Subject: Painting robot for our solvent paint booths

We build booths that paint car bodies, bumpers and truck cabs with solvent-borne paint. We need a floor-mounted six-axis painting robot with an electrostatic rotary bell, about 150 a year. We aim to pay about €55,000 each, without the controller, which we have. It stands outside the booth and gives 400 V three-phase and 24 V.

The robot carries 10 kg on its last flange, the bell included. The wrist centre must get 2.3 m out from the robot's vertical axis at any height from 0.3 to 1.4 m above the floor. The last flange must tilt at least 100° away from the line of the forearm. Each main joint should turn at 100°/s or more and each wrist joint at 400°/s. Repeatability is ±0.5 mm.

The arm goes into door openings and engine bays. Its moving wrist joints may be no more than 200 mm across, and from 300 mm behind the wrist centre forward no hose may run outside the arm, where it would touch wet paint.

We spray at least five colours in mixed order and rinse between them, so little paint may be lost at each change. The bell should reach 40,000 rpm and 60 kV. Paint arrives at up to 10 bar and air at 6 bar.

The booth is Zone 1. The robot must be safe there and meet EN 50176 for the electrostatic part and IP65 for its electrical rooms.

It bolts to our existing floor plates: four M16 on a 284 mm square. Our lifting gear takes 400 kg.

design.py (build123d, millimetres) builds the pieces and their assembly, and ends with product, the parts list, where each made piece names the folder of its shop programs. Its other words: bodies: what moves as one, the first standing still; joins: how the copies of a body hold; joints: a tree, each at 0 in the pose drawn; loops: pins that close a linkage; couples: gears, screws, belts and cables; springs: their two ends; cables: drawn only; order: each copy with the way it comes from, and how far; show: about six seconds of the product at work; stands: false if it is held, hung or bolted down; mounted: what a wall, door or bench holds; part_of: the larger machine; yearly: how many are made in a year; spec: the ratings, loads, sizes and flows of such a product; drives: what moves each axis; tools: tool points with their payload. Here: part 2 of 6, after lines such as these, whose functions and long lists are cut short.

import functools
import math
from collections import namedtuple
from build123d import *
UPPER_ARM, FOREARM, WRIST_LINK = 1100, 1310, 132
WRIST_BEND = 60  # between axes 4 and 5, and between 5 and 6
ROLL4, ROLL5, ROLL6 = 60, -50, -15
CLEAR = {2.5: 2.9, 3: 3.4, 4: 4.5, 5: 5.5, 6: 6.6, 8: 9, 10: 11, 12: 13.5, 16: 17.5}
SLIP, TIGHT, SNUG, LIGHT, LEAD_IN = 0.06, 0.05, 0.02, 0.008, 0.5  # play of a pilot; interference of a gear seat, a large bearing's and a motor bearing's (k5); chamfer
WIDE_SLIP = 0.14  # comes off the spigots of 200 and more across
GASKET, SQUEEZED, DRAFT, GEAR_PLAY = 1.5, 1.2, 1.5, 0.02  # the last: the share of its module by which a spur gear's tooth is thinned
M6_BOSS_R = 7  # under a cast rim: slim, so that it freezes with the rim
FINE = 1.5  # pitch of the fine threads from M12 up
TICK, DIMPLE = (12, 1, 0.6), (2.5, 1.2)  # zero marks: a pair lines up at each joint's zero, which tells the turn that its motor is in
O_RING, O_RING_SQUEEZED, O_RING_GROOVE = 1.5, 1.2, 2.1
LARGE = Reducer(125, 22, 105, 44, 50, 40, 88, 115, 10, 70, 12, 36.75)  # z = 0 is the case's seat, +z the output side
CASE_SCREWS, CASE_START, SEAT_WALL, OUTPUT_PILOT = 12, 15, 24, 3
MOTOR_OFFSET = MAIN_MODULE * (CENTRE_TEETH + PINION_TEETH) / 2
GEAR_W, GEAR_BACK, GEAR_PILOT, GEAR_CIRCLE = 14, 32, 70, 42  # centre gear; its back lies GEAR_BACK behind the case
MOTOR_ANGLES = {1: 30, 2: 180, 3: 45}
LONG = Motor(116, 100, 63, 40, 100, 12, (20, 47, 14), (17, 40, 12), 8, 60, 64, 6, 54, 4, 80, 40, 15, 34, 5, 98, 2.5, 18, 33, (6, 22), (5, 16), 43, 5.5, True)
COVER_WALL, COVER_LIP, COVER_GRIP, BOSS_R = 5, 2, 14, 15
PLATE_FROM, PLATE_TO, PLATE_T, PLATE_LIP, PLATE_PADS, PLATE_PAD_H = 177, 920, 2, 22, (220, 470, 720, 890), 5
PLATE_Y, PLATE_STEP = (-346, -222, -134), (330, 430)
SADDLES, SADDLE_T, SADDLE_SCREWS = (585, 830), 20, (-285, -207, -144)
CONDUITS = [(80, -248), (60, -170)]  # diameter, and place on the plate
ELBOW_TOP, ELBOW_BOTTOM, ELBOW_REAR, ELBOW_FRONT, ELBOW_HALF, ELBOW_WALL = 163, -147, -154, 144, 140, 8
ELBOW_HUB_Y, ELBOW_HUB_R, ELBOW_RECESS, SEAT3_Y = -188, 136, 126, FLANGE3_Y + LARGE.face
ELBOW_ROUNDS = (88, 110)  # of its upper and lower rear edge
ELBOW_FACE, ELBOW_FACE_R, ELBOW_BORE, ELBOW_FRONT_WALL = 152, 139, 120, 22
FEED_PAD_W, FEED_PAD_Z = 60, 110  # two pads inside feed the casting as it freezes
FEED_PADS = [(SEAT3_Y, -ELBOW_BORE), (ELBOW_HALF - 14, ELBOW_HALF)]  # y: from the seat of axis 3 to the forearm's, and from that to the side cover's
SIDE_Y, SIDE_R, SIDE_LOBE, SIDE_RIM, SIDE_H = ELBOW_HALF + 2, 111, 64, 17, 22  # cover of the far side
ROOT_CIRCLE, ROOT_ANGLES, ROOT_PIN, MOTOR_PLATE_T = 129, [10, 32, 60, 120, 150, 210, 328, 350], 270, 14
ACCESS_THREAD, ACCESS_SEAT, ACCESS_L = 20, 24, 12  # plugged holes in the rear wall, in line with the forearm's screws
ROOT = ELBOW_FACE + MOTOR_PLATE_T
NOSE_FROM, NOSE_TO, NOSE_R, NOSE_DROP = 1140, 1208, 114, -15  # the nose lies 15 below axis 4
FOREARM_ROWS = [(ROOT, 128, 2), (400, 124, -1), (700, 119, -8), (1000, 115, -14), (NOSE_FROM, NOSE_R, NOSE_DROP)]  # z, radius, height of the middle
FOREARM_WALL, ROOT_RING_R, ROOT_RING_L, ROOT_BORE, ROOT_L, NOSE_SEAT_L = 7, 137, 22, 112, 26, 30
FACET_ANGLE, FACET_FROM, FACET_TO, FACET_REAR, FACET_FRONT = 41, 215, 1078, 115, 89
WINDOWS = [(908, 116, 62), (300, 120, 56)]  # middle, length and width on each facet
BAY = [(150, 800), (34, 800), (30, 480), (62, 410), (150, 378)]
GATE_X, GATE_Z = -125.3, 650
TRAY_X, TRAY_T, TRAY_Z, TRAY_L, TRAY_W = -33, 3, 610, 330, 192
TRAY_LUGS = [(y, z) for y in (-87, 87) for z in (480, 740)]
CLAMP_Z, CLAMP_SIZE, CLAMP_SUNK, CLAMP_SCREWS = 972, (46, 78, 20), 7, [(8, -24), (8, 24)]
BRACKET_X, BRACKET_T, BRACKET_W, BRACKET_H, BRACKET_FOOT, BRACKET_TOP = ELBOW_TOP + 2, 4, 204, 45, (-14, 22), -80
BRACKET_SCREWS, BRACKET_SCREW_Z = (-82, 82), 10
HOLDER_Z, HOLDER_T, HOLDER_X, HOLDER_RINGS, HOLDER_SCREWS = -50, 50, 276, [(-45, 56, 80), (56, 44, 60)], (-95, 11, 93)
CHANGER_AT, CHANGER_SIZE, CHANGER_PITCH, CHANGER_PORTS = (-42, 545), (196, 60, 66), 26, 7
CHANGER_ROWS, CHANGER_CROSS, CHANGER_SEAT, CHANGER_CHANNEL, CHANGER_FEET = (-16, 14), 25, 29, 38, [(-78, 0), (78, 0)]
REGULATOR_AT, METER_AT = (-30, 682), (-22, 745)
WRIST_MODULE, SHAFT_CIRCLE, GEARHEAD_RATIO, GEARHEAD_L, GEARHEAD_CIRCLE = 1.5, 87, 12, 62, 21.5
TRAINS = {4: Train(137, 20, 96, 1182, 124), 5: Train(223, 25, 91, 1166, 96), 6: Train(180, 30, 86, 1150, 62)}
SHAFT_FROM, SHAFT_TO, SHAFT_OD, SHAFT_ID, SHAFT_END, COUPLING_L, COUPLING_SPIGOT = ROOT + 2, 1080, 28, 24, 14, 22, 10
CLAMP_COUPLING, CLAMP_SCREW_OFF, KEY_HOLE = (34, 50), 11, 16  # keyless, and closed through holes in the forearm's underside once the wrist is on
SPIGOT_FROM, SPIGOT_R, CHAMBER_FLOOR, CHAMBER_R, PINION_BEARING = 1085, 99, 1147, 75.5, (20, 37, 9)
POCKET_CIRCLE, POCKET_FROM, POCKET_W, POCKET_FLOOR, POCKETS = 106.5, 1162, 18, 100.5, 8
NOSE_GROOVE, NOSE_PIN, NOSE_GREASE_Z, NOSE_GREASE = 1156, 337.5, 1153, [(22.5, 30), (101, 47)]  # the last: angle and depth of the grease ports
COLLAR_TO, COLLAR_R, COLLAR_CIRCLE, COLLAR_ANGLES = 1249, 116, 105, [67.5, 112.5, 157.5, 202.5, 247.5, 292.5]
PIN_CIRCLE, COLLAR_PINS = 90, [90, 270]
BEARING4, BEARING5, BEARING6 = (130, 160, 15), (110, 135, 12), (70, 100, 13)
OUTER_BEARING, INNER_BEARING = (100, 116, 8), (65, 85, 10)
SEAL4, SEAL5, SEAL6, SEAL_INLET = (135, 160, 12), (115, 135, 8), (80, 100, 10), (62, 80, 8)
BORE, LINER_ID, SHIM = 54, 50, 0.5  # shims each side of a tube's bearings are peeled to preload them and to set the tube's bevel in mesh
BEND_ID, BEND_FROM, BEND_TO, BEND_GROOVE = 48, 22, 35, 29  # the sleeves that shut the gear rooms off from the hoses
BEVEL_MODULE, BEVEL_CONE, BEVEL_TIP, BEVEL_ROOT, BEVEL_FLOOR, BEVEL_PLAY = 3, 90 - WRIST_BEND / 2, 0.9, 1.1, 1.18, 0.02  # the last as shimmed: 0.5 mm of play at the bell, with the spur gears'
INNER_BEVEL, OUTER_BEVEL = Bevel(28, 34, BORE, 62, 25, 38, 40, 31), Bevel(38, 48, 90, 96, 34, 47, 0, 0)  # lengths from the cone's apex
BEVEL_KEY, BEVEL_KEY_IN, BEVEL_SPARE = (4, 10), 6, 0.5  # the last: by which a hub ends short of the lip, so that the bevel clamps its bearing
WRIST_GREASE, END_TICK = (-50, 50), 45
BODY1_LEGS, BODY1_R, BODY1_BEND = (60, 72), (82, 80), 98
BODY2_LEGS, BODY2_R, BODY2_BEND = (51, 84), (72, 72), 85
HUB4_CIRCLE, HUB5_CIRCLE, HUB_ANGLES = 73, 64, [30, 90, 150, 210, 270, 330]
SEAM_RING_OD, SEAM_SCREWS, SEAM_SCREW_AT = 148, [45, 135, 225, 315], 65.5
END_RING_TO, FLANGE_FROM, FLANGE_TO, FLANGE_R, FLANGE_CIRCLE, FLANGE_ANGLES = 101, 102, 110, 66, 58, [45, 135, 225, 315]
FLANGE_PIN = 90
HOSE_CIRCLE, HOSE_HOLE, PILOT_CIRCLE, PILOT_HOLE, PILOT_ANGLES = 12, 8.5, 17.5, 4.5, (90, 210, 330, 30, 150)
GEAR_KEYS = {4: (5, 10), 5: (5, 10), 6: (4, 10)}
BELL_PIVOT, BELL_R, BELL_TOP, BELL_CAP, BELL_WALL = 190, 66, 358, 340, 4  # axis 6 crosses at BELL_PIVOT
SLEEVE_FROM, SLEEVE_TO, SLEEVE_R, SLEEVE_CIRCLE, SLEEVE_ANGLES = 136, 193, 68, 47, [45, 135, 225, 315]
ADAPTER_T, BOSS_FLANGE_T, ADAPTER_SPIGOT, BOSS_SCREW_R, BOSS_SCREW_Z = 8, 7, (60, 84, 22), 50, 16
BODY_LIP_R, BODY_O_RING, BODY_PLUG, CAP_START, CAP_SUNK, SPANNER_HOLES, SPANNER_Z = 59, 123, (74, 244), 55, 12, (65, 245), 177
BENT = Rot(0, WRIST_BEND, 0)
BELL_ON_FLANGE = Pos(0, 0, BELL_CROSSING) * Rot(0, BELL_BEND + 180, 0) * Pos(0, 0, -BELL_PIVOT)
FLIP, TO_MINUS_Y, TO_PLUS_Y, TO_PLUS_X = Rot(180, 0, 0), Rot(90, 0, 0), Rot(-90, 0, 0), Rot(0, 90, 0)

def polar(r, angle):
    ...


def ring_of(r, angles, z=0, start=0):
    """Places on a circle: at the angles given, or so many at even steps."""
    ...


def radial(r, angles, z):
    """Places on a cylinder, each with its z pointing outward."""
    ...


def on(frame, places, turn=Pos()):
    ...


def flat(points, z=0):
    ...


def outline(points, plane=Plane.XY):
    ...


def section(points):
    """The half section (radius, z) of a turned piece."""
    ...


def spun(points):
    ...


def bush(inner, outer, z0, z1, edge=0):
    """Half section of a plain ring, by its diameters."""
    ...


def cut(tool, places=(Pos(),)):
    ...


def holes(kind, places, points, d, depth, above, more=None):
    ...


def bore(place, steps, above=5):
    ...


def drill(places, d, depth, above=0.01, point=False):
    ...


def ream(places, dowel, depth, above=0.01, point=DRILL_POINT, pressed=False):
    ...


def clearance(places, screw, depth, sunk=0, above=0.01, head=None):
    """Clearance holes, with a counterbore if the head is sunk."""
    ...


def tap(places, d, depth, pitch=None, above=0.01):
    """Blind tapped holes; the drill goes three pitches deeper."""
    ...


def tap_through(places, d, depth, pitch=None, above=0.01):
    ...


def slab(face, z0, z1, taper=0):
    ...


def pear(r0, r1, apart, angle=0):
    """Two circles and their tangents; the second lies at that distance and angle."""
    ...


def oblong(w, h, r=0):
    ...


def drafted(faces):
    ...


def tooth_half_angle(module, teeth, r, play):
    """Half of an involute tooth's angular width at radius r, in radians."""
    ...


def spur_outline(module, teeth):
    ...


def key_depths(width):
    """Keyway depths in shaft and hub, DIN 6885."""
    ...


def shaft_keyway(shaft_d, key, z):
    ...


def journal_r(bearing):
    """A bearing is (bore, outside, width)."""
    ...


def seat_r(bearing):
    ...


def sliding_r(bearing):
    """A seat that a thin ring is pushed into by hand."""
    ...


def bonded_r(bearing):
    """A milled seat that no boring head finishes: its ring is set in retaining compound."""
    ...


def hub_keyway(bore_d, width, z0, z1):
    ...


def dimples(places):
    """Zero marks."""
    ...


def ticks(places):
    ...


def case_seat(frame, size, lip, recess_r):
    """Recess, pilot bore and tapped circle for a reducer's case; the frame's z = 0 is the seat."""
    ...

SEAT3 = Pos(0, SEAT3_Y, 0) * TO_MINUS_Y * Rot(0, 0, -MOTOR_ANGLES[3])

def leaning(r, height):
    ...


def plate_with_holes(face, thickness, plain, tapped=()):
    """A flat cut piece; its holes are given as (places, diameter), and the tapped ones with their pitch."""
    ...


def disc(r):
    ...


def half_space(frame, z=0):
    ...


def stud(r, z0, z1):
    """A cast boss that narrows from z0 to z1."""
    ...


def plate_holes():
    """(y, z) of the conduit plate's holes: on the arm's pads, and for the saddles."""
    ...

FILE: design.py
def make_conduit_plate():
    y0, y1, y2 = PLATE_Y
    t = PLATE_T
    with BuildPart() as plate:
        extrude(outline([(0, y2), (0, y0, -2 * t), (PLATE_LIP, y0), (PLATE_LIP, y0 + t), (t, y0 + t, -t), (t, y2)], Plane.XY.offset(PLATE_FROM)), PLATE_TO - PLATE_FROM, dir=(0, 0, 1))
        extrude(outline([(y1, PLATE_FROM), (y1, PLATE_STEP[0]), (y2, PLATE_STEP[1]), (y2, PLATE_FROM)], Plane.YZ), t, both=True, mode=Mode.SUBTRACT)  # clears the shoulder
        for places, screw in zip(plate_holes(), (8, 5)):
            clearance([Pos(t, y, z) * TO_PLUS_X for y, z in places], screw, t + 1)
    return plate.part


def saddle_height(d):
    return d / 2 + 12


def make_conduit_saddle():  # x stands off the plate
    with BuildPart() as saddle:
        with BuildSketch():
            add(outline([(0, SADDLE_SCREWS[0] - 12), (30, SADDLE_SCREWS[0] - 12), (30, PLATE_Y[2] - 4), (0, PLATE_Y[2] - 4)]))
            add(outline([(0, CONDUITS[0][1]), (50, CONDUITS[0][1]), (50, CONDUITS[1][1]), (0, CONDUITS[1][1])]))
            for mode, wall in ((Mode.ADD, 6), (Mode.SUBTRACT, 0.5)):
                for d, y in CONDUITS:
                    with Locations((saddle_height(d), y)):
                        Circle(d / 2 + wall, mode=mode)
        extrude(amount=SADDLE_T / 2, both=True)
        drill([Pos(0, y, 0) * Rot(0, -90, 0) for y in SADDLE_SCREWS], 3.8, 14)
    return saddle.part


# ================================================================ elbow
SIDE = Pos(0, SIDE_Y, 0) * TO_PLUS_Y
SIDE_PLACES = [Pos(*polar(SIDE_R + SIDE_RIM / 2, a)) for a in (105, 165, 225, 285, 345)] + \
              [Pos(*polar(MOTOR_OFFSET, MOTOR_ANGLES[3])) * Pos(*polar(SIDE_LOBE + SIDE_RIM / 2, MOTOR_ANGLES[3] + a)) for a in (-22, 22)]
BRACKET_PAD = Pos(BRACKET_X, 0, BRACKET_SCREW_Z) * TO_PLUS_X
BRACKET_PLACES = on(BRACKET_PAD, flat([(0, y) for y in BRACKET_SCREWS]))


def access_place(angle):
    """The seat of a plug, spot-faced into the rounded rear wall."""
    x, y = polar(ROOT_CIRCLE, angle)
    reach, r = (ELBOW_TOP, ELBOW_ROUNDS[0]) if x > 0 else (-ELBOW_BOTTOM, ELBOW_ROUNDS[1])
    out, drafted_r = max(abs(x) + ACCESS_SEAT / 2 - reach + r, 0), r - leaning(0, abs(y) + ACCESS_SEAT / 2)
    return Pos(x, y, math.ceil(ELBOW_REAR + r - math.sqrt(drafted_r ** 2 - out ** 2))) * FLIP


ACCESS_PLACES = [access_place(angle) for angle in ROOT_ANGLES]


def side_outline(grow=0):
    return pear(SIDE_R + grow, SIDE_LOBE + grow, MOTOR_OFFSET, MOTOR_ANGLES[3])


def side_opening():
    """With a notch over each of the outer screws of motor 3, for the driver."""
    return side_outline() + [Rot(0, 0, MOTOR_ANGLES[3]) * Pos(MOTOR_OFFSET, 0) * place * disc(7) for place in ring_of(LONG.face_circle, (-45, 45))]


def elbow_blank(wall, edge):
    top, bottom, rear, front = ELBOW_TOP - wall, ELBOW_BOTTOM + wall, ELBOW_REAR + wall, ELBOW_FRONT - wall
    side = outline([(top, front, -edge - 6), (top, rear, wall - ELBOW_ROUNDS[0]), (bottom, rear, wall - ELBOW_ROUNDS[1]), (bottom, front, -edge - 6)], Plane.XZ)
    with BuildPart() as blank:
        for way in (1, -1):
            extrude(side, ELBOW_HALF - wall, dir=(0, way, 0), taper=DRAFT)
        fillet(blank.edges().group_by(Axis.Y)[0] + blank.edges().group_by(Axis.Y)[-1], edge)
    return blank.part


@functools.cache
def elbow_skin():
    with BuildPart() as skin:
        add(elbow_blank(0, 12))
        add(TO_MINUS_Y * spun([(0, 120), (ELBOW_HUB_R + 7, 120), (ELBOW_HUB_R + 6, ELBOW_HALF + 1), (ELBOW_HUB_R + 1, ELBOW_HALF + 3, -5), (ELBOW_HUB_R, -ELBOW_HUB_Y), (0, -ELBOW_HUB_Y)]))
        add(SEAT3 * Pos(MOTOR_OFFSET, 0) * stud(LONG.od / 2 + 10, -LARGE.rear - 8, -LARGE.rear + 14))  # over the motor's pinion
        revolve(section(bush(0, 2 * ELBOW_FACE_R, ELBOW_FRONT - 22, ELBOW_FACE)), Axis.Z)
        add(SIDE * slab(side_outline(SIDE_RIM + 1), -8, 0, 3))
        add(drafted([BRACKET_PAD * Pos(0, 0, -z) * oblong(26 + 2 * z, BRACKET_W - 8 + 2 * z, 12 + z) for z in (8, 0)]))
    return skin.part


@functools.cache
def elbow_room():
    with BuildPart() as room:
        add(elbow_blank(ELBOW_WALL, 6))
        cut(half_space(Pos(0, 0, ELBOW_FACE - ELBOW_FRONT_WALL)))
        add(SEAT3 * spun([(0, -SEAT_WALL), (ELBOW_HUB_R - 14, -SEAT_WALL, -5), (ELBOW_HUB_R - 10, -58), (0, -58)]))
        add(SEAT3 * slab(Pos(MOTOR_OFFSET, 0) * disc(LONG.od / 2 + 3), -58, -LARGE.rear + 7))
        for y0, y1 in FEED_PADS:
            cut(slab(oblong(FEED_PAD_W, ELBOW_FACE - FEED_PAD_Z, 8), y0, y1), [Pos(0, 0, (ELBOW_FACE + FEED_PAD_Z) / 2) * TO_PLUS_Y])
        cut(stud(M6_BOSS_R, 0, -17), on(SIDE, SIDE_PLACES))
        cut(stud(14, -4, -22), BRACKET_PLACES)
        cut(stud(ACCESS_SEAT / 2 + 5, 20, -ACCESS_L), ACCESS_PLACES)
    return room.part


def make_elbow():
    with BuildPart() as elbow:
        add(elbow_skin())
        cut(elbow_room())
        case_seat(SEAT3, LARGE, SEAT3_Y - ELBOW_HUB_Y, ELBOW_RECESS)
        bore(Pos(0, 0, ELBOW_FACE), [(2 * ELBOW_BORE + SLIP, ELBOW_FRONT_WALL + 1, 1)])
        clearance(ring_of(ROOT_CIRCLE, ROOT_ANGLES, ELBOW_FACE), 8, ELBOW_FRONT_WALL + 1)
        ream(ring_of(ROOT_CIRCLE, [ROOT_PIN], ELBOW_FACE), 6, 10)
        drill(ACCESS_PLACES, ACCESS_SEAT, 0, above=26)
        tap_through(ACCESS_PLACES, ACCESS_THREAD, ACCESS_L + 4, FINE)
        dimples([Pos(-ELBOW_HUB_R, ELBOW_HUB_Y + 7, 0) * Rot(0, -90, 0)])
        cut(slab(side_opening(), -20, 1), [SIDE])
        tap(on(SIDE, SIDE_PLACES), 6, 11)
        tap(BRACKET_PLACES, 8, 14)
    return elbow.part


SIDE_FLANGE = 7


def side_cover_skin():
    with BuildPart() as skin:
        extrude(side_outline(SIDE_RIM), SIDE_FLANGE, dir=(0, 0, 1), taper=3)
        extrude(side_outline(2), SIDE_H, dir=(0, 0, 1), taper=12)
        fillet(skin.edges().group_by(Axis.Z)[-1], 8)
    return skin.part


def side_cover_room(below=1):
    with BuildPart() as room:
        extrude(Pos(0, 0, -below) * side_outline(-3), SIDE_H - COVER_WALL + below, dir=(0, 0, 1), taper=12)
        fillet(room.edges().group_by(Axis.Z)[-1], 4)
    return room.part


def make_side_cover():
    with BuildPart() as cover:
        add(side_cover_skin())
        cut(side_cover_room())
        clearance(on(Pos(0, 0, SIDE_FLANGE), SIDE_PLACES), 6, SIDE_FLANGE + 1, sunk=1, above=1, head=12)
    return cover.part


def make_side_gasket():
    return plate_with_holes(side_outline(SIDE_RIM) - side_outline(), GASKET, [(SIDE_PLACES, CLEAR[6])])


def make_clamp_bracket():
    t, (web, toe), top = BRACKET_T, BRACKET_FOOT, BRACKET_X + BRACKET_H
    shape = [(BRACKET_X, toe), (BRACKET_X, web - t, -2 * t), (top - t, web - t, -t), (top - t, BRACKET_TOP), (top, BRACKET_TOP), (top, web, -2 * t), (BRACKET_X + t, web, -t), (BRACKET_X + t, toe)]
    with BuildPart() as bracket:
        extrude(outline(shape, Plane.XZ), BRACKET_W / 2, both=True)
        clearance(on(Pos(t, 0, 0), BRACKET_PLACES), 8, t + 1)
        clearance([Pos(top, y, HOLDER_Z) * TO_PLUS_X for y in HOLDER_SCREWS], 5, t + 1)
    return bracket.part


HOLDER_GRIP, HOLDER_SQUEEZE = 15, 0.6


def clamp_outline(upper):
    """One of the two halves that grip the ends of both conduits on top of the elbow."""
    foot, (y0, r0, _), (y1, r1, _) = BRACKET_X + BRACKET_H, *HOLDER_RINGS
    with BuildSketch() as half:
        for y, r in ((y0, r0), (y1, r1), (y0 - r0 + 8, 14)):  # the rings, and the ear on the near side
            with Locations((HOLDER_X, y)):
                Circle(r)
        add(outline([(foot, y0 - r0), (HOLDER_X, y0 - r0), (HOLDER_X, y1 + r1), (foot, y1 + r1)]))
        add(outline([(HOLDER_X, y0), (HOLDER_X + 32, y0), (HOLDER_X + 32, y1), (HOLDER_X, y1)]))
        fillet([v for v in half.vertices() if v.X > foot and 0 < abs(v.X - HOLDER_X) and (v.X > HOLDER_X or v.Y < y0)], 7)
        for y, _, d in HOLDER_RINGS:
            with Locations((HOLDER_X, y)):
                Circle((d - HOLDER_SQUEEZE) / 2, mode=Mode.SUBTRACT)
        split(bisect_by=Plane.YZ.offset(HOLDER_X), keep=Keep.TOP if upper else Keep.BOTTOM)
    return half.sketch.face()


def make_conduit_clamp(upper):
    with BuildPart() as half:
        extrude(clamp_outline(upper), HOLDER_T / 2, both=True)
        top, sunk = (50, 50 - HOLDER_GRIP) if upper else (0, 0)
        clearance([Pos(HOLDER_X + top, y, 0) * TO_PLUS_X for y in HOLDER_SCREWS], 5, top + 1 if upper else HOLDER_X - BRACKET_X - BRACKET_H + 0.5, sunk)
    return half.part


# ================================================================ forearm
FACET_SLOPE = math.degrees(math.atan((FACET_REAR - FACET_FRONT) / (FACET_TO - FACET_FROM)))
NOSE = Pos(NOSE_DROP, 0, 0)


def facet(side, z):
    """A place on the near (-1) or far (1) slanted facet: z out of it, x along the forearm toward the elbow."""
    return Rot(0, 0, side * FACET_ANGLE) * Pos(FACET_FRONT + (FACET_TO - z) * math.tan(math.radians(FACET_SLOPE)), 0, z) * Rot(0, 90 - FACET_SLOPE, 0)


def forearm_tube(wall, past=0):
    rows = [(z + past * ((z == NOSE_FROM) - (z == ROOT)), r - wall, x) for z, r, x in FOREARM_ROWS]
    with BuildPart() as tube:
        add(Solid.make_loft([Pos(x, 0, z) * Rot(0, 0, 180) * Wire.make_circle(r) for z, r, x in rows]))
        length = FACET_TO - FACET_FROM
        for side in (-1, 1):
            relief = outline([(-30 - wall, 30), (-wall, -wall, -20), (length + wall, -wall, -20), (length + 30 + wall, 30)], Plane.XZ)
            extrude(facet(side, FACET_TO) * relief, 120, both=True, mode=Mode.SUBTRACT)
    return tube.part


@functools.cache
def forearm_skin():
    with BuildPart() as skin:
        add(forearm_tube(0))
        revolve(section([(0, ROOT), (ROOT_RING_R, ROOT), (ROOT_RING_R, ROOT + ROOT_RING_L, -4), (125, ROOT + ROOT_RING_L + 8), (0, ROOT + ROOT_RING_L + 8)]), Axis.Z)
    return skin.part


@functools.cache
def forearm_room():
    with BuildPart() as room:
        add(forearm_tube(FOREARM_WALL))
        cut(spun([(0, ROOT - 1), (140, ROOT - 1), (140, ROOT + ROOT_L + 20), (ROOT_BORE - 5, ROOT + ROOT_L), (0, ROOT + ROOT_L)]))
        seat = NOSE_FROM - NOSE_SEAT_L
        cut(spun([(0, NOSE_FROM + 1), (125, NOSE_FROM + 1), (125, seat - 20), (SPIGOT_R - 5, seat), (0, seat)]), [NOSE])
        for y, z in TRAY_LUGS:  # lugs for the tray
            cut(slab(oblong(26, 60, 10), -16, 0), [Pos(TRAY_X, y + math.copysign(19, y), z) * TO_PLUS_X])
    return room.part


def bay():
    with BuildPart() as opening:
        extrude(outline([(*p, -22) if 0 < k < 4 else p for k, p in enumerate(BAY)], Plane.XZ), 140, both=True)
    return opening.part


CLAMP = facet(-1, CLAMP_Z) * Rot(0, 0, 180)
GATE_FLAT = Pos(GATE_X, 0, GATE_Z) * Rot(0, -90, 0)


def make_forearm():
    with BuildPart() as forearm:
        add(forearm_skin())
        cut(forearm_room())
        cut(bay())
        cut(slab(oblong(40, 80), 0, 6), [GATE_FLAT])  # where the gate is cut off the underside
        for side in (-1, 1):
            for z, length, width in WINDOWS:
                cut(slab(oblong(length, width, 16), -FOREARM_WALL - 5, 1), [facet(side, z)])
        bore(Pos(0, 0, ROOT) * FLIP, [(2 * ROOT_BORE + SLIP, ROOT_L + 10, 1)])
        tap(on(Pos(0, 0, ROOT), ring_of(ROOT_CIRCLE, ROOT_ANGLES), FLIP), 8, 15)
        ream(on(Pos(0, 0, ROOT), ring_of(ROOT_CIRCLE, [ROOT_PIN]), FLIP), 6, 10)
        ream(on(NOSE, ring_of(POCKET_CIRCLE, [NOSE_PIN], NOSE_FROM)), 6, 11, pressed=True)
        drill([key_hole(axis) for axis in TRAINS], KEY_HOLE, 2.5 * FOREARM_WALL, above=8)
        bore(NOSE * Pos(0, 0, NOSE_FROM), [(2 * SPIGOT_R + SLIP, NOSE_FROM - SPIGOT_FROM + 1, 1)])
        tap(on(NOSE, ring_of(POCKET_CIRCLE, POCKETS, NOSE_FROM)), 6, 15)
        tap_through([Pos(TRAY_X, y, z) * TO_PLUS_X for y, z in TRAY_LUGS], 6, 16.5)
        tap_through(on(CLAMP, flat(CLAMP_SCREWS)), 5, FOREARM_WALL + 3)
    return forearm.part


def shaft_place(axis, z):
    return Pos(*polar(SHAFT_CIRCLE, TRAINS[axis].angle), z)


def key_hole(axis):
    """In the underside, in line with the screws at the front of a shaft's clamp coupling."""
    y = shaft_place(axis, 0).position.Y + CLAMP_SCREW_OFF
    return Pos(NOSE_DROP - math.sqrt(NOSE_R ** 2 - y ** 2), y, SHAFT_TO - CLAMP_COUPLING[1] / 4) * Rot(0, -90, 0)


def gearhead_places(axis):
    return on(shaft_place(axis, MOTOR_PLATE_T - 4), ring_of(GEARHEAD_CIRCLE, 4, start=45 + TRAINS[axis].angle))

def motor_plate_section():
    rear, front = ELBOW_BORE - WIDE_SLIP / 2, ROOT_BORE - WIDE_SLIP / 2
    return [(0, -4), (rear, -4, LEAD_IN), (rear, 0), (ELBOW_FACE_R, 0, LEAD_IN), (ELBOW_FACE_R, MOTOR_PLATE_T, 1.5), (front, MOTOR_PLATE_T),
            (front, MOTOR_PLATE_T + 3, LEAD_IN), (ROOT_BORE - 3, MOTOR_PLATE_T + 3), (ROOT_BORE - 3, MOTOR_PLATE_T - 4), (0, MOTOR_PLATE_T - 4)]


def make_motor_plate():
    with BuildPart() as plate:
        revolve(section(motor_plate_section()), Axis.Z)
        clearance(ring_of(ROOT_CIRCLE, ROOT_ANGLES, MOTOR_PLATE_T), 8, MOTOR_PLATE_T + 1)
        ream(ring_of(ROOT_CIRCLE, [ROOT_PIN], MOTOR_PLATE_T), 6, MOTOR_PLATE_T + 1, pressed=True)
        for axis in TRAINS:
            bore(shaft_place(axis, -4) * FLIP, [(35 + SLIP, MOTOR_PLATE_T + 1, LEAD_IN)])
            clearance(gearhead_places(axis), 4, MOTOR_PLATE_T + 1)
    return plate.part


# ---------------------------------------------------------------- paint equipment in the bay
TRAY = Pos(TRAY_X, 0, TRAY_Z) * TO_PLUS_X * Rot(0, 0, 180)  # x along the forearm, y toward the near side


def on_tray(y, z, height=0):
    return Pos(z - TRAY_Z, -y, height)


EARTH_STUD = (-82, 560)
UNIT_FEET = [(0, -14), (0, 14)]


def make_tray():
    feet = on(on_tray(*CHANGER_AT), flat(CHANGER_FEET)) + on(on_tray(*REGULATOR_AT), flat(UNIT_FEET)) + on(on_tray(*METER_AT), flat(UNIT_FEET))
    return plate_with_holes(oblong(TRAY_L, TRAY_W, 12), TRAY_T, [([on_tray(*p) for p in [*TRAY_LUGS, EARTH_STUD]] + feet, CLEAR[6])])


def changer_places(row):
    return [Pos((k - (CHANGER_PORTS - 1) / 2) * CHANGER_PITCH, -CHANGER_ROWS[row], CHANGER_SIZE[2]) for k in range(CHANGER_PORTS)]


def changer_plug_places():
    return [Pos(p.position.X, CHANGER_SIZE[1] / 2, CHANGER_SIZE[2] - CHANGER_CROSS) * TO_PLUS_Y for p in changer_places(0)]


CHANGER_END = Pos(CHANGER_SIZE[0] / 2, -CHANGER_ROWS[1], CHANGER_SIZE[2] - CHANGER_CHANNEL) * TO_PLUS_X
# The paint goes from unit to unit by loops on the far side, where every fitting can be reached
CHANGER_OUTLET = Pos(changer_places(1)[-1].position.X, -CHANGER_SIZE[1] / 2, CHANGER_SIZE[2] - CHANGER_CHANNEL) * TO_MINUS_Y
REGULATOR_PORTS = [Pos(-8, -22, 25) * TO_MINUS_Y, Pos(8, -22, 55) * TO_MINUS_Y]
METER_PORTS = [Pos(0, -28, 55) * TO_MINUS_Y, Pos(-8, 12, 84)]
CHANGER_INLET = Pos(-CHANGER_SIZE[0] / 2, -CHANGER_ROWS[1], CHANGER_SIZE[2] - CHANGER_CHANNEL) * Rot(0, -90, 0)


def make_colour_changer():
    """Each paint comes down its inlet, crosses to its valve, and passes the valve's seat into the common channel.
    The rearmost of the seven valves lets solvent in, and the one in the channel's end air: in turns they scrub the line."""
    length, width, height = CHANGER_SIZE
    with BuildPart() as block:
        Box(length, width, height, align=(Align.CENTER, Align.CENTER, Align.MIN))
        tap(changer_places(0), 10, 12, pitch=1)
        drill(changer_places(0), 4.2, CHANGER_CROSS + 3, point=True)
        tap(changer_places(1), 14, 16.5, pitch=1.5)
        drill(changer_places(1), 8.5, CHANGER_SEAT)
        drill(changer_places(1), 3.3, CHANGER_CHANNEL)
        drill(changer_plug_places(), 4.2, width / 2 + CHANGER_ROWS[1])
        tap(changer_plug_places(), 5, 7.5)
        drill([CHANGER_END, CHANGER_INLET], 8.5, length / 2 + 1)
        drill([CHANGER_OUTLET], 5, width / 2 - CHANGER_ROWS[1])
        tap([CHANGER_END, CHANGER_INLET, CHANGER_OUTLET], 10, 11.5, pitch=1)
        tap(on(Pos(), flat(CHANGER_FEET), FLIP), 6, 11)
    return block.part


def clamp_recess():
    return Pos(-CLAMP_SIZE[0] / 2 - 2, 0) * oblong(40, CLAMP_SIZE[1] - 14, 5)


def make_tube_clamp():
    length, width, height = CLAMP_SIZE
    with BuildPart() as clamp:
        extrude(oblong(length, width, 3), height, dir=(0, 0, 1))
        cut(slab(clamp_recess(), -1, height - 6))  # the tubes dip under it
        clearance(flat(CLAMP_SCREWS, height), 5, height + 1, sunk=CLAMP_SUNK)
    return clamp.part


# ================================================================ wrist
def nose_section():
    spigot = SPIGOT_R - WIDE_SLIP / 2
    return [(0, SPIGOT_FROM), (spigot, SPIGOT_FROM, 2), (spigot, NOSE_FROM), (NOSE_R + 1, NOSE_FROM, 1.5), (NOSE_R + 1, NOSE_GROOVE, 1), (NOSE_R, NOSE_GROOVE), (NOSE_R, NOSE_TO, 1), (0, NOSE_TO)]


def lobe_r(axis):
    return max(gear_r(WRIST_MODULE, TRAINS[axis].pinion) + 1.5, PINION_BEARING[1] / 2 + 1)


def pocket_places():
    return [NOSE * Rot(0, 0, 360 * k / POCKETS) * Pos(POCKET_CIRCLE + 5, 0, 0) for k in range(POCKETS)]


def pocket_outline():
    return oblong(2 * (POCKET_CIRCLE + 5 - POCKET_FLOOR), POCKET_W, 6)


NOSE_INLET = [(124, 45, 0), (SEAL_INLET[1], 45 + SEAL_INLET[2], LEAD_IN), (70, CHAMBER_FLOOR - SPIGOT_FROM + 1, 0)]
PINION_SEAT = [(2 * seat_r(PINION_BEARING), PINION_BEARING[2], LEAD_IN), (32, 35, 0)]
NOSE_PORTS = on(NOSE, radial(NOSE_R + 1, [angle for angle, _ in NOSE_GREASE], NOSE_GREASE_Z))


def make_nose():
    with BuildPart() as nose:
        add(NOSE * spun(nose_section()))
        bore(Pos(0, 0, NOSE_TO), [(2 * CHAMBER_R, NOSE_TO - CHAMBER_FLOOR, 0)])
        bore(Pos(0, 0, SPIGOT_FROM) * FLIP, NOSE_INLET)
        for axis in TRAINS:
            bore(shaft_place(axis, NOSE_TO), [(2 * lobe_r(axis), NOSE_TO - CHAMBER_FLOOR, 0)])
            bore(shaft_place(axis, CHAMBER_FLOOR), PINION_SEAT, above=0.01)
            bore(shaft_place(axis, SPIGOT_FROM) * FLIP, PINION_SEAT)
        cut(slab(pocket_outline(), POCKET_FROM, NOSE_TO + 1), pocket_places())
        clearance(on(NOSE, ring_of(POCKET_CIRCLE, POCKETS, POCKET_FROM)), 6, POCKET_FROM - NOSE_FROM + 0.5)
        clearance(on(NOSE, ring_of(COLLAR_CIRCLE, COLLAR_ANGLES, NOSE_FROM), FLIP), 5, NOSE_TO - NOSE_FROM + 1, sunk=28)
        ream(ring_of(PIN_CIRCLE, COLLAR_PINS, NOSE_TO), 6, 12)
        ream(on(NOSE, ring_of(POCKET_CIRCLE, [NOSE_PIN], NOSE_FROM), FLIP), 6, 11)
        for place, (_, depth) in zip(NOSE_PORTS, NOSE_GREASE):
            drill([place], 5, depth, above=1, point=True)
        tap(NOSE_PORTS, 6, 14, above=1)
    return nose.part


def collar_section():
    return [(0, NOSE_TO), (COLLAR_R, NOSE_TO, 1.5), (COLLAR_R, COLLAR_TO - 7, -9), (COLLAR_R - 17, COLLAR_TO), (0, COLLAR_TO)]


COLLAR_REAR = [(2 * bonded_r(BEARING4), BEARING4[2], LEAD_IN), (152, 19, 0)]
COLLAR_FRONT = [(2 * BODY1_R[0] + 3, 10.5, 0), (SEAL4[1], 23, LEAD_IN)]


def make_collar():
    with BuildPart() as collar:
        add(NOSE * spun(collar_section()))
        bore(Pos(0, 0, NOSE_TO) * FLIP, COLLAR_REAR)
        bore(Pos(0, 0, COLLAR_TO), COLLAR_FRONT)
        tap(on(NOSE, ring_of(COLLAR_CIRCLE, COLLAR_ANGLES, NOSE_TO), FLIP), 5, 12)
        ream(on(Pos(), ring_of(PIN_CIRCLE, COLLAR_PINS, NOSE_TO), FLIP), 6, 10)
        dimples([Pos(-BODY1_R[0] - 6, 0, COLLAR_TO)])
    return collar.part


def bent_tube(legs, bend_r, radii):
    """A loft round the wrist's bend, whose axes cross at the origin; radii from end to end at even steps of the path."""
    reach = bend_r * math.tan(math.radians(WRIST_BEND / 2))
    arc = bend_r * math.radians(WRIST_BEND)
    length, circles = legs[0] + legs[1] - 2 * reach + arc, []
    for k, r in enumerate(radii):
        along = length * k / (len(radii) - 1) - (legs[0] - reach)
        turned = min(max(along, 0), arc)
        place = Pos(bend_r, 0, -reach) * Rot(0, math.degrees(turned / bend_r), 0) * Pos(-bend_r, 0, along - turned)
        circles.append(place * Rot(0, 0, 180) * Wire.make_circle(r))
    return Solid.make_loft(circles)


@functools.cache
def body1_skin():
    return bent_tube(BODY1_LEGS, BODY1_BEND, [BODY1_R[0], 82, 81.5, 81, 80.5, 80, 80, 80, BODY1_R[1]])


@functools.cache
def body1_room():
    return bent_tube((BODY1_LEGS[0] - 6, 44), 72, [60, 66, 69, 69, 68, 65, 61])


@functools.cache
def body2_skin():
    return bent_tube(BODY2_LEGS, BODY2_BEND, [BODY2_R[0], 72, 72.5, 73, 73, 73, 72.5, 72, BODY2_R[1]])


@functools.cache
def body2_room():
    return bent_tube((BODY2_LEGS[0] - 6, 64), 72, [52, 56, 61, 63, 63, 61, 55])


BODY1_IN, BODY1_OUT = Pos(0, 0, -BODY1_LEGS[0]) * FLIP, BENT * Pos(0, 0, BODY1_LEGS[1])
BODY2_IN, BODY2_OUT = Pos(0, 0, -BODY2_LEGS[0]) * FLIP, BENT * Pos(0, 0, BODY2_LEGS[1])
BODY1_INLET, BODY2_INLET = [(124 + SLIP, 14, LEAD_IN)], [(110 + SLIP, 14, LEAD_IN)]
BODY1_OUTLET = [(SEAM_RING_OD + SLIP, 13, LEAD_IN), (2 * bonded_r(BEARING5), 13 + BEARING5[2], LEAD_IN), (127, 36, 0)]
BODY2_OUTLET = [(2 * seat_r(BEARING6), BEARING6[2], LEAD_IN), (93, 22, 0)]
END_RING_PLACES = ring_of(FLANGE_CIRCLE, 6, start=ROLL6)
SEAM_PLACES = radial(BODY1_R[1] - 0.3, SEAM_SCREWS, SEAM_SCREW_AT)


BODY1_TICKS = [Pos(-BODY1_R[0], 0, TICK[0] / 2 - 1 - BODY1_LEGS[0]) * Rot(0, -90, 0), BENT * Pos(-BODY1_R[1], 0, BODY1_LEGS[1] + 1 - TICK[0] / 2) * Rot(0, -90, 0)]


def grease_places(bend_r, r):
    """Inlet and outlet, on the inside of a wrist body's bend."""
    middle = Pos(bend_r, 0, -bend_r * math.tan(math.radians(WRIST_BEND / 2))) * Rot(0, WRIST_BEND / 2, 0) * Pos(-bend_r, 0, 0)
    return on(middle, radial(r, WRIST_GREASE, 0))


BODY1_PORTS, BODY2_PORTS = grease_places(BODY1_BEND, 80), grease_places(BODY2_BEND, 72.5)


def make_first_body():
    with BuildPart() as body:
        add(body1_skin())
        cut(body1_room())
        bore(BODY1_IN, BODY1_INLET)
        tap(on(BODY1_IN, ring_of(HUB4_CIRCLE, HUB_ANGLES)), 5, 10)
        bore(BODY1_OUT, BODY1_OUTLET)
        holes("countersink", on(BENT, SEAM_PLACES), [(0, 2), (6.5, 2), (2.25, -2.25), (2.25, -7), (0, -7)], CLEAR[4], 7, 2, 9)
        tap_through(BODY1_PORTS, 8, 17, above=2)
        ticks(BODY1_TICKS)
    return body.part


def make_second_body():
    with BuildPart() as body:
        add(body2_skin())
        cut(body2_room())
        bore(BODY2_IN, BODY2_INLET)
        tap(on(BODY2_IN, ring_of(HUB5_CIRCLE, HUB_ANGLES)), 5, 10.5)
        bore(BODY2_OUT, BODY2_OUTLET)
        tap(on(BODY2_OUT, END_RING_PLACES), 5, 11.5)
        tap_through(BODY2_PORTS, 8, 15, above=2)
        dimples(radial(BODY2_R[0], [0], 3 - BODY2_LEGS[0]))
    return body.part


# ---------------------------------------------------------------- hubs and tubes; z from the crossing of their axes
def from_crossing(z):
    return z - FOREARM


BEARING4_AT, SEAL4_AT = from_crossing(NOSE_TO), from_crossing(COLLAR_TO - 23)
OUTER_BEARINGS, INNER_BEARINGS, MIDDLE_BEARINGS = (-122, -74), (-140, -64), (50.5, 70)
TUBE6_FROM = from_crossing(SPIGOT_FROM + 40)
CIRCLIP_OUTER, CIRCLIP_INNER = (116, 119, 2.5), (85, 88.5, 3)  # bore, groove, thickness
PIN_D, PIN_ANGLES = 4, [0, 180]
GUIDE_T, GUIDE_D, LINER_FLANGE = 10, 57, 2
GUIDE_PIN = TUBE6_FROM + 4.5


def groove(clip, z):
    """A circlip's groove in a bore that is drawn toward -z; the clip lies from z upward."""
    wall, floor, top = (clip[0] + SNUG) / 2, clip[1] / 2, z + clip[2] + 0.05
    return [(wall, top), (floor, top), (floor, z), (wall, z)]


def pin_holes(r, z, depth):
    drill(radial(r, PIN_ANGLES, z), PIN_D, depth, above=1, point=True)


def gear_keyway(axis):
    """Each keyway is (seat, key, height)."""
    return TRAINS[axis].bore, GEAR_KEYS[axis], from_crossing(TRAINS[axis].z) + GEAR_W / 2


def bevel_keyway(size, toward=1, apex=0):
    """toward: 1 if the gear's teeth face +z."""
    return size.seat, BEVEL_KEY, apex - toward * (size.back - BEVEL_KEY_IN)


KEYWAYS = {"Axis 4 hub": [gear_keyway(4)], "Axis 5 tube": [gear_keyway(5), bevel_keyway(OUTER_BEVEL)], "Axis 6 tube": [gear_keyway(6), bevel_keyway(INNER_BEVEL)],
           "Middle tube": [bevel_keyway(INNER_BEVEL, -1), bevel_keyway(INNER_BEVEL, 1, WRIST_LINK)], "Axis 5 hub": [bevel_keyway(OUTER_BEVEL, -1)], "Tool flange": [bevel_keyway(INNER_BEVEL, -1)]}


def cut_keyways(piece):
    for keyway in KEYWAYS[piece]:
        shaft_keyway(*keyway)


def hub4_section():
    end, face, seat = from_crossing(TRAINS[4].z), -BODY1_LEGS[0], (TRAINS[4].bore + TIGHT) / 2
    return [(55, end), (seat, end, LEAD_IN), (seat, BEARING4_AT + 0.2), (journal_r(BEARING4), BEARING4_AT + 0.2, LEAD_IN), (journal_r(BEARING4), BEARING4_AT + BEARING4[2]),
            (SEAL4[0] / 2, BEARING4_AT + BEARING4[2], LEAD_IN), (SEAL4[0] / 2, face - 10), (BODY1_R[0], face - 10, LEAD_IN), (BODY1_R[0], face, 0.3), (62, face), (62, face + 3, LEAD_IN),
            (sliding_r(OUTER_BEARING), face + 3, LEAD_IN), *groove(CIRCLIP_OUTER, OUTER_BEARINGS[1] + OUTER_BEARING[2] + SHIM),
            (sliding_r(OUTER_BEARING), OUTER_BEARINGS[0] - SHIM), (55, OUTER_BEARINGS[0] - SHIM)]


def make_hub4():
    with BuildPart() as hub:
        revolve(section(hub4_section()), Axis.Z)
        clearance(on(Pos(), ring_of(HUB4_CIRCLE, HUB_ANGLES, -BODY1_LEGS[0] - 10), FLIP), 5, 11, sunk=5.5)
        cut_keyways("Axis 4 hub")
    return hub.part


def tube5_section():
    end, seat, front, journal = from_crossing(TRAINS[5].z), (OUTER_BEVEL.seat + TIGHT) / 2, -OUTER_BEVEL.seat_from, journal_r(OUTER_BEARING)
    a, b = OUTER_BEARINGS[0] + OUTER_BEARING[2], OUTER_BEARINGS[1]
    return [(40, end), (seat, end, LEAD_IN), (seat, end + GEAR_W), (journal, end + GEAR_W, LEAD_IN), (journal, a), (journal + 2.5, a), (journal + 2.5, b), (journal, b),
            (journal, -OUTER_BEVEL.back - 0.5, LEAD_IN), (seat, -OUTER_BEVEL.back - 0.5), (seat, front, LEAD_IN), (sliding_r(INNER_BEARING), front, LEAD_IN),
            *groove(CIRCLIP_INNER, INNER_BEARINGS[1] + INNER_BEARING[2] + SHIM), (sliding_r(INNER_BEARING), INNER_BEARINGS[0] - SHIM), (40, INNER_BEARINGS[0] - SHIM)]


def make_tube5():
    with BuildPart() as tube:
        revolve(section(tube5_section()), Axis.Z)
        cut_keyways("Axis 5 tube")
    return tube.part


def inner_tube_section(z0, step0, bearings, step1, z1):
    seat, journal, a, b = (INNER_BEVEL.seat + TIGHT) / 2, journal_r(INNER_BEARING), bearings[0] + INNER_BEARING[2], bearings[1]
    return [(BORE / 2, z0, LEAD_IN), (seat, z0, LEAD_IN), (seat, step0), (journal, step0, LEAD_IN), (journal, a), (journal + 2.5, a), (journal + 2.5, b), (journal, b),
            (journal, step1, LEAD_IN), (seat, step1), (seat, z1, LEAD_IN), (BORE / 2, z1, LEAD_IN)]


def tube6_section():
    _, *tube = inner_tube_section(TUBE6_FROM, from_crossing(TRAINS[6].z) + GEAR_W, INNER_BEARINGS, -INNER_BEVEL.back - 0.5, -INNER_BEVEL.seat_from)
    floor = TUBE6_FROM + GUIDE_T + LINER_FLANGE
    return [(GUIDE_D / 2, TUBE6_FROM, LEAD_IN), *tube, (BORE / 2, floor), (GUIDE_D / 2, floor)]


def make_tube6():
    with BuildPart() as tube:
        revolve(section(tube6_section()), Axis.Z)
        pin_holes(INNER_BEVEL.seat / 2, GUIDE_PIN, 6)
        cut_keyways("Axis 6 tube")
    return tube.part


def middle_tube_section():
    return inner_tube_section(INNER_BEVEL.seat_from, INNER_BEVEL.back + 0.5, MIDDLE_BEARINGS, WRIST_LINK - INNER_BEVEL.back - 0.5, WRIST_LINK - INNER_BEVEL.seat_from)


def make_middle_tube():
    with BuildPart() as tube:
        revolve(section(middle_tube_section()), Axis.Z)
        cut_keyways("Middle tube")
    return tube.part


HUB5_FACE = WRIST_LINK - BODY2_LEGS[0]


def hub5_section():
    seat, end, back, stop = (OUTER_BEVEL.seat + TIGHT) / 2, OUTER_BEVEL.seat_from + BEVEL_SPARE, OUTER_BEVEL.back, MIDDLE_BEARINGS[1] + INNER_BEARING[2] + SHIM
    return [(sliding_r(INNER_BEARING), end, LEAD_IN), (seat, end, LEAD_IN), (seat, back + 0.2), (journal_r(BEARING5), back + 0.2, LEAD_IN), (journal_r(BEARING5), back + BEARING5[2]),
            (SEAL5[0] / 2, back + BEARING5[2], LEAD_IN), (SEAL5[0] / 2, HUB5_FACE - 8), (BODY2_R[0] + 1, HUB5_FACE - 8, LEAD_IN), (BODY2_R[0] + 1, HUB5_FACE, 1), (55, HUB5_FACE),
            (55, HUB5_FACE + 3, LEAD_IN), (40, HUB5_FACE + 3), (40, stop), (sliding_r(INNER_BEARING), stop), *groove(CIRCLIP_INNER, MIDDLE_BEARINGS[0] - SHIM - CIRCLIP_INNER[2] - 0.05)]


def make_hub5():
    with BuildPart() as hub:
        revolve(section(hub5_section()), Axis.Z)
        clearance(on(Pos(), ring_of(HUB5_CIRCLE, HUB_ANGLES, HUB5_FACE - 8), FLIP), 5, 9, sunk=5)
        cut_keyways("Axis 5 hub")
    return hub.part


SEAM_RING_FROM = OUTER_BEVEL.back + BEARING5[2]


def seam_ring_section():
    z0, z1 = SEAM_RING_FROM, BODY1_LEGS[1]
    return [(63.5, z0), (SEAM_RING_OD / 2, z0, LEAD_IN), (SEAM_RING_OD / 2, z1, 0.3), (SEAL5[1] / 2, z1, LEAD_IN), (SEAL5[1] / 2, z1 - SEAL5[2] - 1), (63.5, z1 - SEAL5[2] - 1)]


def make_seam_ring():
    with BuildPart() as ring:
        revolve(section(seam_ring_section()), Axis.Z)
        tap_through(SEAM_PLACES, 4, 17)
    return ring.part


BEARING6_AT = BODY2_LEGS[1] - BEARING6[2]


def end_ring_section():
    z0, seat = BODY2_LEGS[1], END_RING_TO - SEAL6[2] - 1
    return [(46, z0), (BODY2_R[1] - 2, z0, 0.8), (BODY2_R[1] - 2, END_RING_TO, -3), (SEAL6[1] / 2, END_RING_TO, LEAD_IN), (SEAL6[1] / 2, seat), (46, seat)]


END_RING_TICK = radial(BODY2_R[1] - 2, [END_TICK], BODY2_LEGS[1] + 2 + TICK[0] / 2)[0]


def make_end_ring():
    with BuildPart() as ring:
        revolve(section(end_ring_section()), Axis.Z)
        clearance(on(Pos(0, 0, END_RING_TO), END_RING_PLACES), 5, 18, sunk=7)
        ticks([END_RING_TICK])
    return ring.part


def tool_flange_section():
    seat, end, back = (INNER_BEVEL.seat + TIGHT) / 2, INNER_BEVEL.seat_from + BEVEL_SPARE, INNER_BEVEL.back + 0.2
    return [(BORE / 2, end, LEAD_IN), (seat, end, LEAD_IN), (seat, back), (journal_r(BEARING6), back, LEAD_IN), (journal_r(BEARING6), BODY2_LEGS[1]), (SEAL6[0] / 2, BODY2_LEGS[1], LEAD_IN),
            (SEAL6[0] / 2, FLANGE_FROM), (FLANGE_R, FLANGE_FROM, 0.8), (FLANGE_R, FLANGE_TO, 0.8), (35, FLANGE_TO, LEAD_IN), (35, FLANGE_TO - 4), (BORE / 2, FLANGE_TO - 4, 1.5)]


def make_tool_flange():
    """The tool's face: a 70 pilot, four M5 and a 5 dowel on a 116 circle."""
    with BuildPart() as flange:
        revolve(section(tool_flange_section()), Axis.Z)
        drill(ring_of(FLANGE_CIRCLE, 6, FLANGE_TO), 9.5, 9)  # the end ring's screws go in through these
        tap_through(ring_of(FLANGE_CIRCLE, FLANGE_ANGLES, FLANGE_TO), 5, 9)
        ream(ring_of(FLANGE_CIRCLE, [FLANGE_PIN], FLANGE_TO), 5, 9)
        cut_keyways("Tool flange")
        dimples(radial(FLANGE_R, [END_TICK], (FLANGE_FROM + FLANGE_TO) / 2))
    return flange.part


def turned(points):
    with BuildPart() as piece:
        revolve(section(points), Axis.Z)
    return piece.part


def spacer_section():
    return bush(BEARING6[0] + 0.1, 78, INNER_BEVEL.back, BEARING6_AT, LEAD_IN)


def make_bearing_spacer():
    return turned(spacer_section())


def liner_section():
    """Its flange is shut in between the guide ring and the tube's shoulder."""
    z0, z1, r = TUBE6_FROM + GUIDE_T, -BEND_TO - 1, BORE / 2 - 0.1
    return [(GUIDE_D / 2 - 0.1, z0), (GUIDE_D / 2 - 0.1, z0 + LINER_FLANGE), (r, z0 + LINER_FLANGE), (r, z1, LEAD_IN), (LINER_ID / 2, z1, LEAD_IN), (LINER_ID / 2, z0, LEAD_IN)]


def make_hose_liner():
    return turned(liner_section())


def bend_end_section():
    r, floor = BORE / 2 - 0.25, BORE / 2 - O_RING_SQUEEZED
    return [(BEND_ID / 2, -BEND_FROM), (BEND_ID / 2, -BEND_TO, 0.8), (r, -BEND_TO, LEAD_IN), (r, -BEND_GROOVE - O_RING_GROOVE), (floor, -BEND_GROOVE - O_RING_GROOVE),
            (floor, -BEND_GROOVE), (r, -BEND_GROOVE), (r, -BEND_FROM)]


BEND_ENDS = [Pos(), BENT * FLIP]


def make_bend_sleeve():
    """Its ends lie in two tubes, which turn on its O-rings; the bend keeps it in its place."""
    bend_r = BEND_FROM / math.tan(math.radians(WRIST_BEND / 2))
    with BuildPart() as sleeve:
        revolve(Pos(0, 0, -BEND_FROM) * (disc(BORE / 2 - 0.25) - disc(BEND_ID / 2)), Axis((bend_r, 0, -BEND_FROM), (0, 1, 0)), WRIST_BEND)
        with Locations(*BEND_ENDS):
            add(spun(bend_end_section()))
    return sleeve.part


def guide_section():
    r = GUIDE_D / 2 - SLIP
    return [(BEND_ID / 2, -7, -5), (30, -7, LEAD_IN), (30, 0), (r, 0), (r, GUIDE_T, LEAD_IN), (BEND_ID / 2, GUIDE_T, LEAD_IN)]


def make_guide_ring():  # a smooth mouth, in which the hoses turn and slide freely
    with BuildPart() as ring:
        revolve(section(guide_section()), Axis.Z)
        pin_holes(GUIDE_D / 2, GUIDE_PIN - TUBE6_FROM, 6)
    return ring.part


# ---------------------------------------------------------------- gears
def on_cone(size, height, across=0, scale=1):
    """A point of a bevel gear's tooth gap, by its height over the pitch cone at the heel; the apex is the origin and the teeth face +z."""
    r, (c, s) = BEVEL_MODULE * size.teeth / 2, polar(1, BEVEL_CONE)
    return Vector(r + height * c, across, -r * c / s + height * s) * scale


def gap_flank(size, count=3, over=0.4):
    """(height, half width) of a tooth gap from root to tip, taken from the spur gear of the back cone."""
    teeth = size.teeth / math.cos(math.radians(BEVEL_CONE))
    pitch, low, high = BEVEL_MODULE * teeth / 2, -BEVEL_ROOT * BEVEL_MODULE, BEVEL_TIP * BEVEL_MODULE + over
    radii = [pitch + low + (high - low) * k / (count - 1) for k in range(count)]
    angles = [math.pi / teeth - tooth_half_angle(BEVEL_MODULE, teeth, r, BEVEL_PLAY) for r in radii]
    return [(r * math.cos(a) - pitch, r * math.sin(a)) for r, a in zip(radii, angles)]


def bevel_section(size):
    toe = size.toe / (BEVEL_MODULE * size.teeth / 2)
    heel_tip, toe_tip, toe_root = (on_cone(size, h * BEVEL_MODULE, scale=k) for h, k in ((BEVEL_TIP, 1), (BEVEL_TIP, toe), (-BEVEL_FLOOR - 0.08, toe)))
    hub = [(size.hub, -size.back, LEAD_IN), (size.hub, -size.hub_to), (heel_tip.X, -size.hub_to)] if size.hub else [(heel_tip.X, -size.back, LEAD_IN)]
    return [(size.seat / 2, -size.back, LEAD_IN), *hub, (heel_tip.X, heel_tip.Z), (toe_tip.X, toe_tip.Z), (toe_root.X, toe_root.Z), (size.lip / 2, toe_root.Z, LEAD_IN),
            (size.lip / 2, -size.seat_from), (size.seat / 2, -size.seat_from)]


def bevel_slot(size):
    """The keyway, milled from the gear's back: the radii of its two ends' centres, and its depth."""
    return size.seat / 2 - BEVEL_KEY[0], size.seat / 2 + key_depths(BEVEL_KEY[0])[1], BEVEL_KEY_IN + BEVEL_KEY[1] / 2 + 0.8


def make_bevel(size):
    def gap(scale):
        left, right = ([on_cone(size, h, side * w, scale) for h, w in gap_flank(size)] for side in (1, -1))
        top = [p + (on_cone(size, 2) - on_cone(size, 0)) for p in (left[2], right[2])]
        return Wire([Edge.make_three_point_arc(*left), Edge.make_line(left[2], top[0]), Edge.make_line(*top), Edge.make_line(top[1], right[2]),
                     Edge.make_three_point_arc(*right[::-1]), Edge.make_three_point_arc(right[0], on_cone(size, -BEVEL_FLOOR * BEVEL_MODULE, 0, scale), left[0])])

    with BuildPart() as gear:
        revolve(section(bevel_section(size)), Axis.Z)
        toe = size.toe / (BEVEL_MODULE * size.teeth / 2)
        cut(Solid.make_loft([gap(toe - 0.02), gap(1.12)], ruled=True), [Rot(0, 0, 360 * k / size.teeth) for k in range(size.teeth)])
        inner, outer, depth = bevel_slot(size)
        with BuildSketch(Plane.XY.offset(-size.back)):
            SlotCenterPoint(((inner + outer) / 2, 0), (outer, 0), BEVEL_KEY[0])
        extrude(amount=depth, mode=Mode.SUBTRACT)
    return gear.part


def gear_r(module, teeth):
    return module * (teeth / 2 + 1)


def hollow_gear_section(axis):
    train = TRAINS[axis]
    tip = gear_r(WRIST_MODULE, train.gear)
    hub = [(69, GEAR_W), (69, NOSE_TO - train.z, LEAD_IN), (train.bore / 2, NOSE_TO - train.z, LEAD_IN)] if axis == 4 else [(train.bore / 2, GEAR_W, LEAD_IN)]
    return [(train.bore / 2, 0, LEAD_IN), (tip, 0), (tip, GEAR_W), *hub]


def cut_teeth(module, teeth, z0, z1):
    cut(slab(disc(gear_r(module, teeth) + 1) - spur_outline(module, teeth), z0, z1))


def make_hollow_gear(axis):
    with BuildPart() as gear:
        revolve(section(hollow_gear_section(axis)), Axis.Z)
        cut_teeth(WRIST_MODULE, TRAINS[axis].gear, 0, GEAR_W)
        hub_keyway(TRAINS[axis].bore, GEAR_KEYS[axis][0], -1, 2 * GEAR_W)
    return gear.part


PINION_KEY, PINION_END = (5, 16), SHAFT_TO - 24
PINION_JOURNAL = PINION_BEARING[0] + 0.012  # m5


def pinion_shaft_section(axis):
    """z = 0 is the gear chamber's floor. Its cone finds the coupling of a shaft that hangs 3 off."""
    r, z0, rear, end = PINION_JOURNAL / 2, TRAINS[axis].z - CHAMBER_FLOOR, SPIGOT_FROM - CHAMBER_FLOOR, PINION_END - CHAMBER_FLOOR
    tip = gear_r(WRIST_MODULE, TRAINS[axis].pinion)
    return [(0, end), (SHAFT_END / 2 - 3, end), (SHAFT_END / 2 - 0.01, end + 5), (SHAFT_END / 2 - 0.01, rear - 4.5), (r, rear - 4.5, LEAD_IN), (r, rear - 1.3), (9.5, rear - 1.3), (9.5, rear), (r, rear),
            (r, 0), (12, 0), (12, z0), (tip, z0), (tip, z0 + GEAR_W), (0, z0 + GEAR_W)]


def make_pinion_shaft(axis):
    z0 = TRAINS[axis].z - CHAMBER_FLOOR
    with BuildPart() as shaft:
        revolve(section(pinion_shaft_section(axis)), Axis.Z)
        cut_teeth(WRIST_MODULE, TRAINS[axis].pinion, z0, z0 + GEAR_W)
    return shaft.part


def coupling_section():
    return [(SHAFT_END / 2 + 0.01, 0, LEAD_IN), (SHAFT_OD / 2, 0, LEAD_IN), (SHAFT_OD / 2, COUPLING_L), (SHAFT_ID / 2 - 0.05, COUPLING_L),
            (SHAFT_ID / 2 - 0.05, COUPLING_L + COUPLING_SPIGOT, LEAD_IN), (SHAFT_END / 2 + 0.01, COUPLING_L + COUPLING_SPIGOT)]


def make_coupling():
    with BuildPart() as coupling:
        revolve(section(coupling_section()), Axis.Z)
        hub_keyway(SHAFT_END, PINION_KEY[0], -1, COUPLING_L + COUPLING_SPIGOT + 1)
        tap_through(radial(SHAFT_OD / 2, [90], COUPLING_L / 2), 5, 8)
    return coupling.part


STUB_FROM = SHAFT_TO - CLAMP_COUPLING[1] - 7
DRIVE_TUBE_L = STUB_FROM - SHAFT_FROM - COUPLING_L


def stub_section():
    """Welded into the drive tube's front end."""
    spigot, r, tip = SHAFT_ID / 2 - 0.05, SHAFT_END / 2 - 0.01, PINION_END - 2 - STUB_FROM
    return [(0, -COUPLING_SPIGOT), (spigot, -COUPLING_SPIGOT, LEAD_IN), (spigot, 0), (SHAFT_OD / 2, 0), (SHAFT_OD / 2, 6, LEAD_IN), (r, 6, -0.8), (r, tip, 1), (0, tip)]


def make_shaft_stub():
    return turned(stub_section())


def make_drive_tube():
    return turned(bush(SHAFT_ID, SHAFT_OD, 0, DRIVE_TUBE_L))


# ================================================================ atomizer
FLANGE_IN_BELL = BELL_ON_FLANGE.inverse()
BOSS_FROM, BOSS_MEETS = FLANGE_TO + ADAPTER_T, 262
CASCADE_AT, CASCADE_D, CASCADE_L, CASCADE_THREAD = (34, 0), 34, 128, 16
CAP_SCREW_R, CAP_NOTCH = BELL_R - 9, 8
CAP_SCREWS = ring_of(CAP_SCREW_R, 4, start=CAP_START)
BOSS_SCREWS = radial(BOSS_SCREW_R, FLANGE_ANGLES, BOSS_FROM + BOSS_SCREW_Z)

BODY_PLUG_PLACE = radial(BELL_R - 0.5, BODY_PLUG[:1], BODY_PLUG[1])[0]
BODY_FACES = [Pos(0, 0, SLEEVE_TO) * FLIP, Pos(0, 0, BELL_CAP)]


def adapter_section():
    inner, outer, length = ADAPTER_SPIGOT
    return [(0, FLANGE_TO - 3), (35 - SLIP / 2, FLANGE_TO - 3, LEAD_IN), (35 - SLIP / 2, FLANGE_TO), (FLANGE_R - 2, FLANGE_TO, LEAD_IN), (FLANGE_R - 2, BOSS_FROM, LEAD_IN),
            (outer / 2, BOSS_FROM), (outer / 2, BOSS_FROM + length, 1), (inner / 2, BOSS_FROM + length, 2), (inner / 2, BOSS_FROM), (0, BOSS_FROM)]


ADAPTER_SUNK = 5.4


def make_adapter():
    """Screwed to the tool flange, metal on metal; its spigot carries the atomizer. It is the only place where the hoses are kept from turning."""
    with BuildPart() as adapter:
        revolve(section(adapter_section()), Axis.Z)
        drill([Pos(0, 0, BOSS_FROM), *ring_of(HOSE_CIRCLE, 6, BOSS_FROM)], HOSE_HOLE, ADAPTER_T + 4, point=True)
        drill(ring_of(-PILOT_CIRCLE, PILOT_ANGLES, BOSS_FROM), PILOT_HOLE, ADAPTER_T + 4, point=True)
        clearance(ring_of(FLANGE_CIRCLE, FLANGE_ANGLES, BOSS_FROM), 5, ADAPTER_T + 1, sunk=ADAPTER_SUNK)
        drill(ring_of(FLANGE_CIRCLE, [FLANGE_PIN], BOSS_FROM), 5.1, ADAPTER_T + 1)
        tap_through(radial(ADAPTER_SPIGOT[1] / 2, FLANGE_ANGLES, BOSS_FROM + BOSS_SCREW_Z), 5, 13)
    return adapter.part


INSERT_PLACES = {4: on(BODY_FACES[1], CAP_SCREWS), 5: on(BODY_FACES[0], ring_of(SLEEVE_CIRCLE, SLEEVE_ANGLES)), 6: [BODY_PLUG_PLACE]}
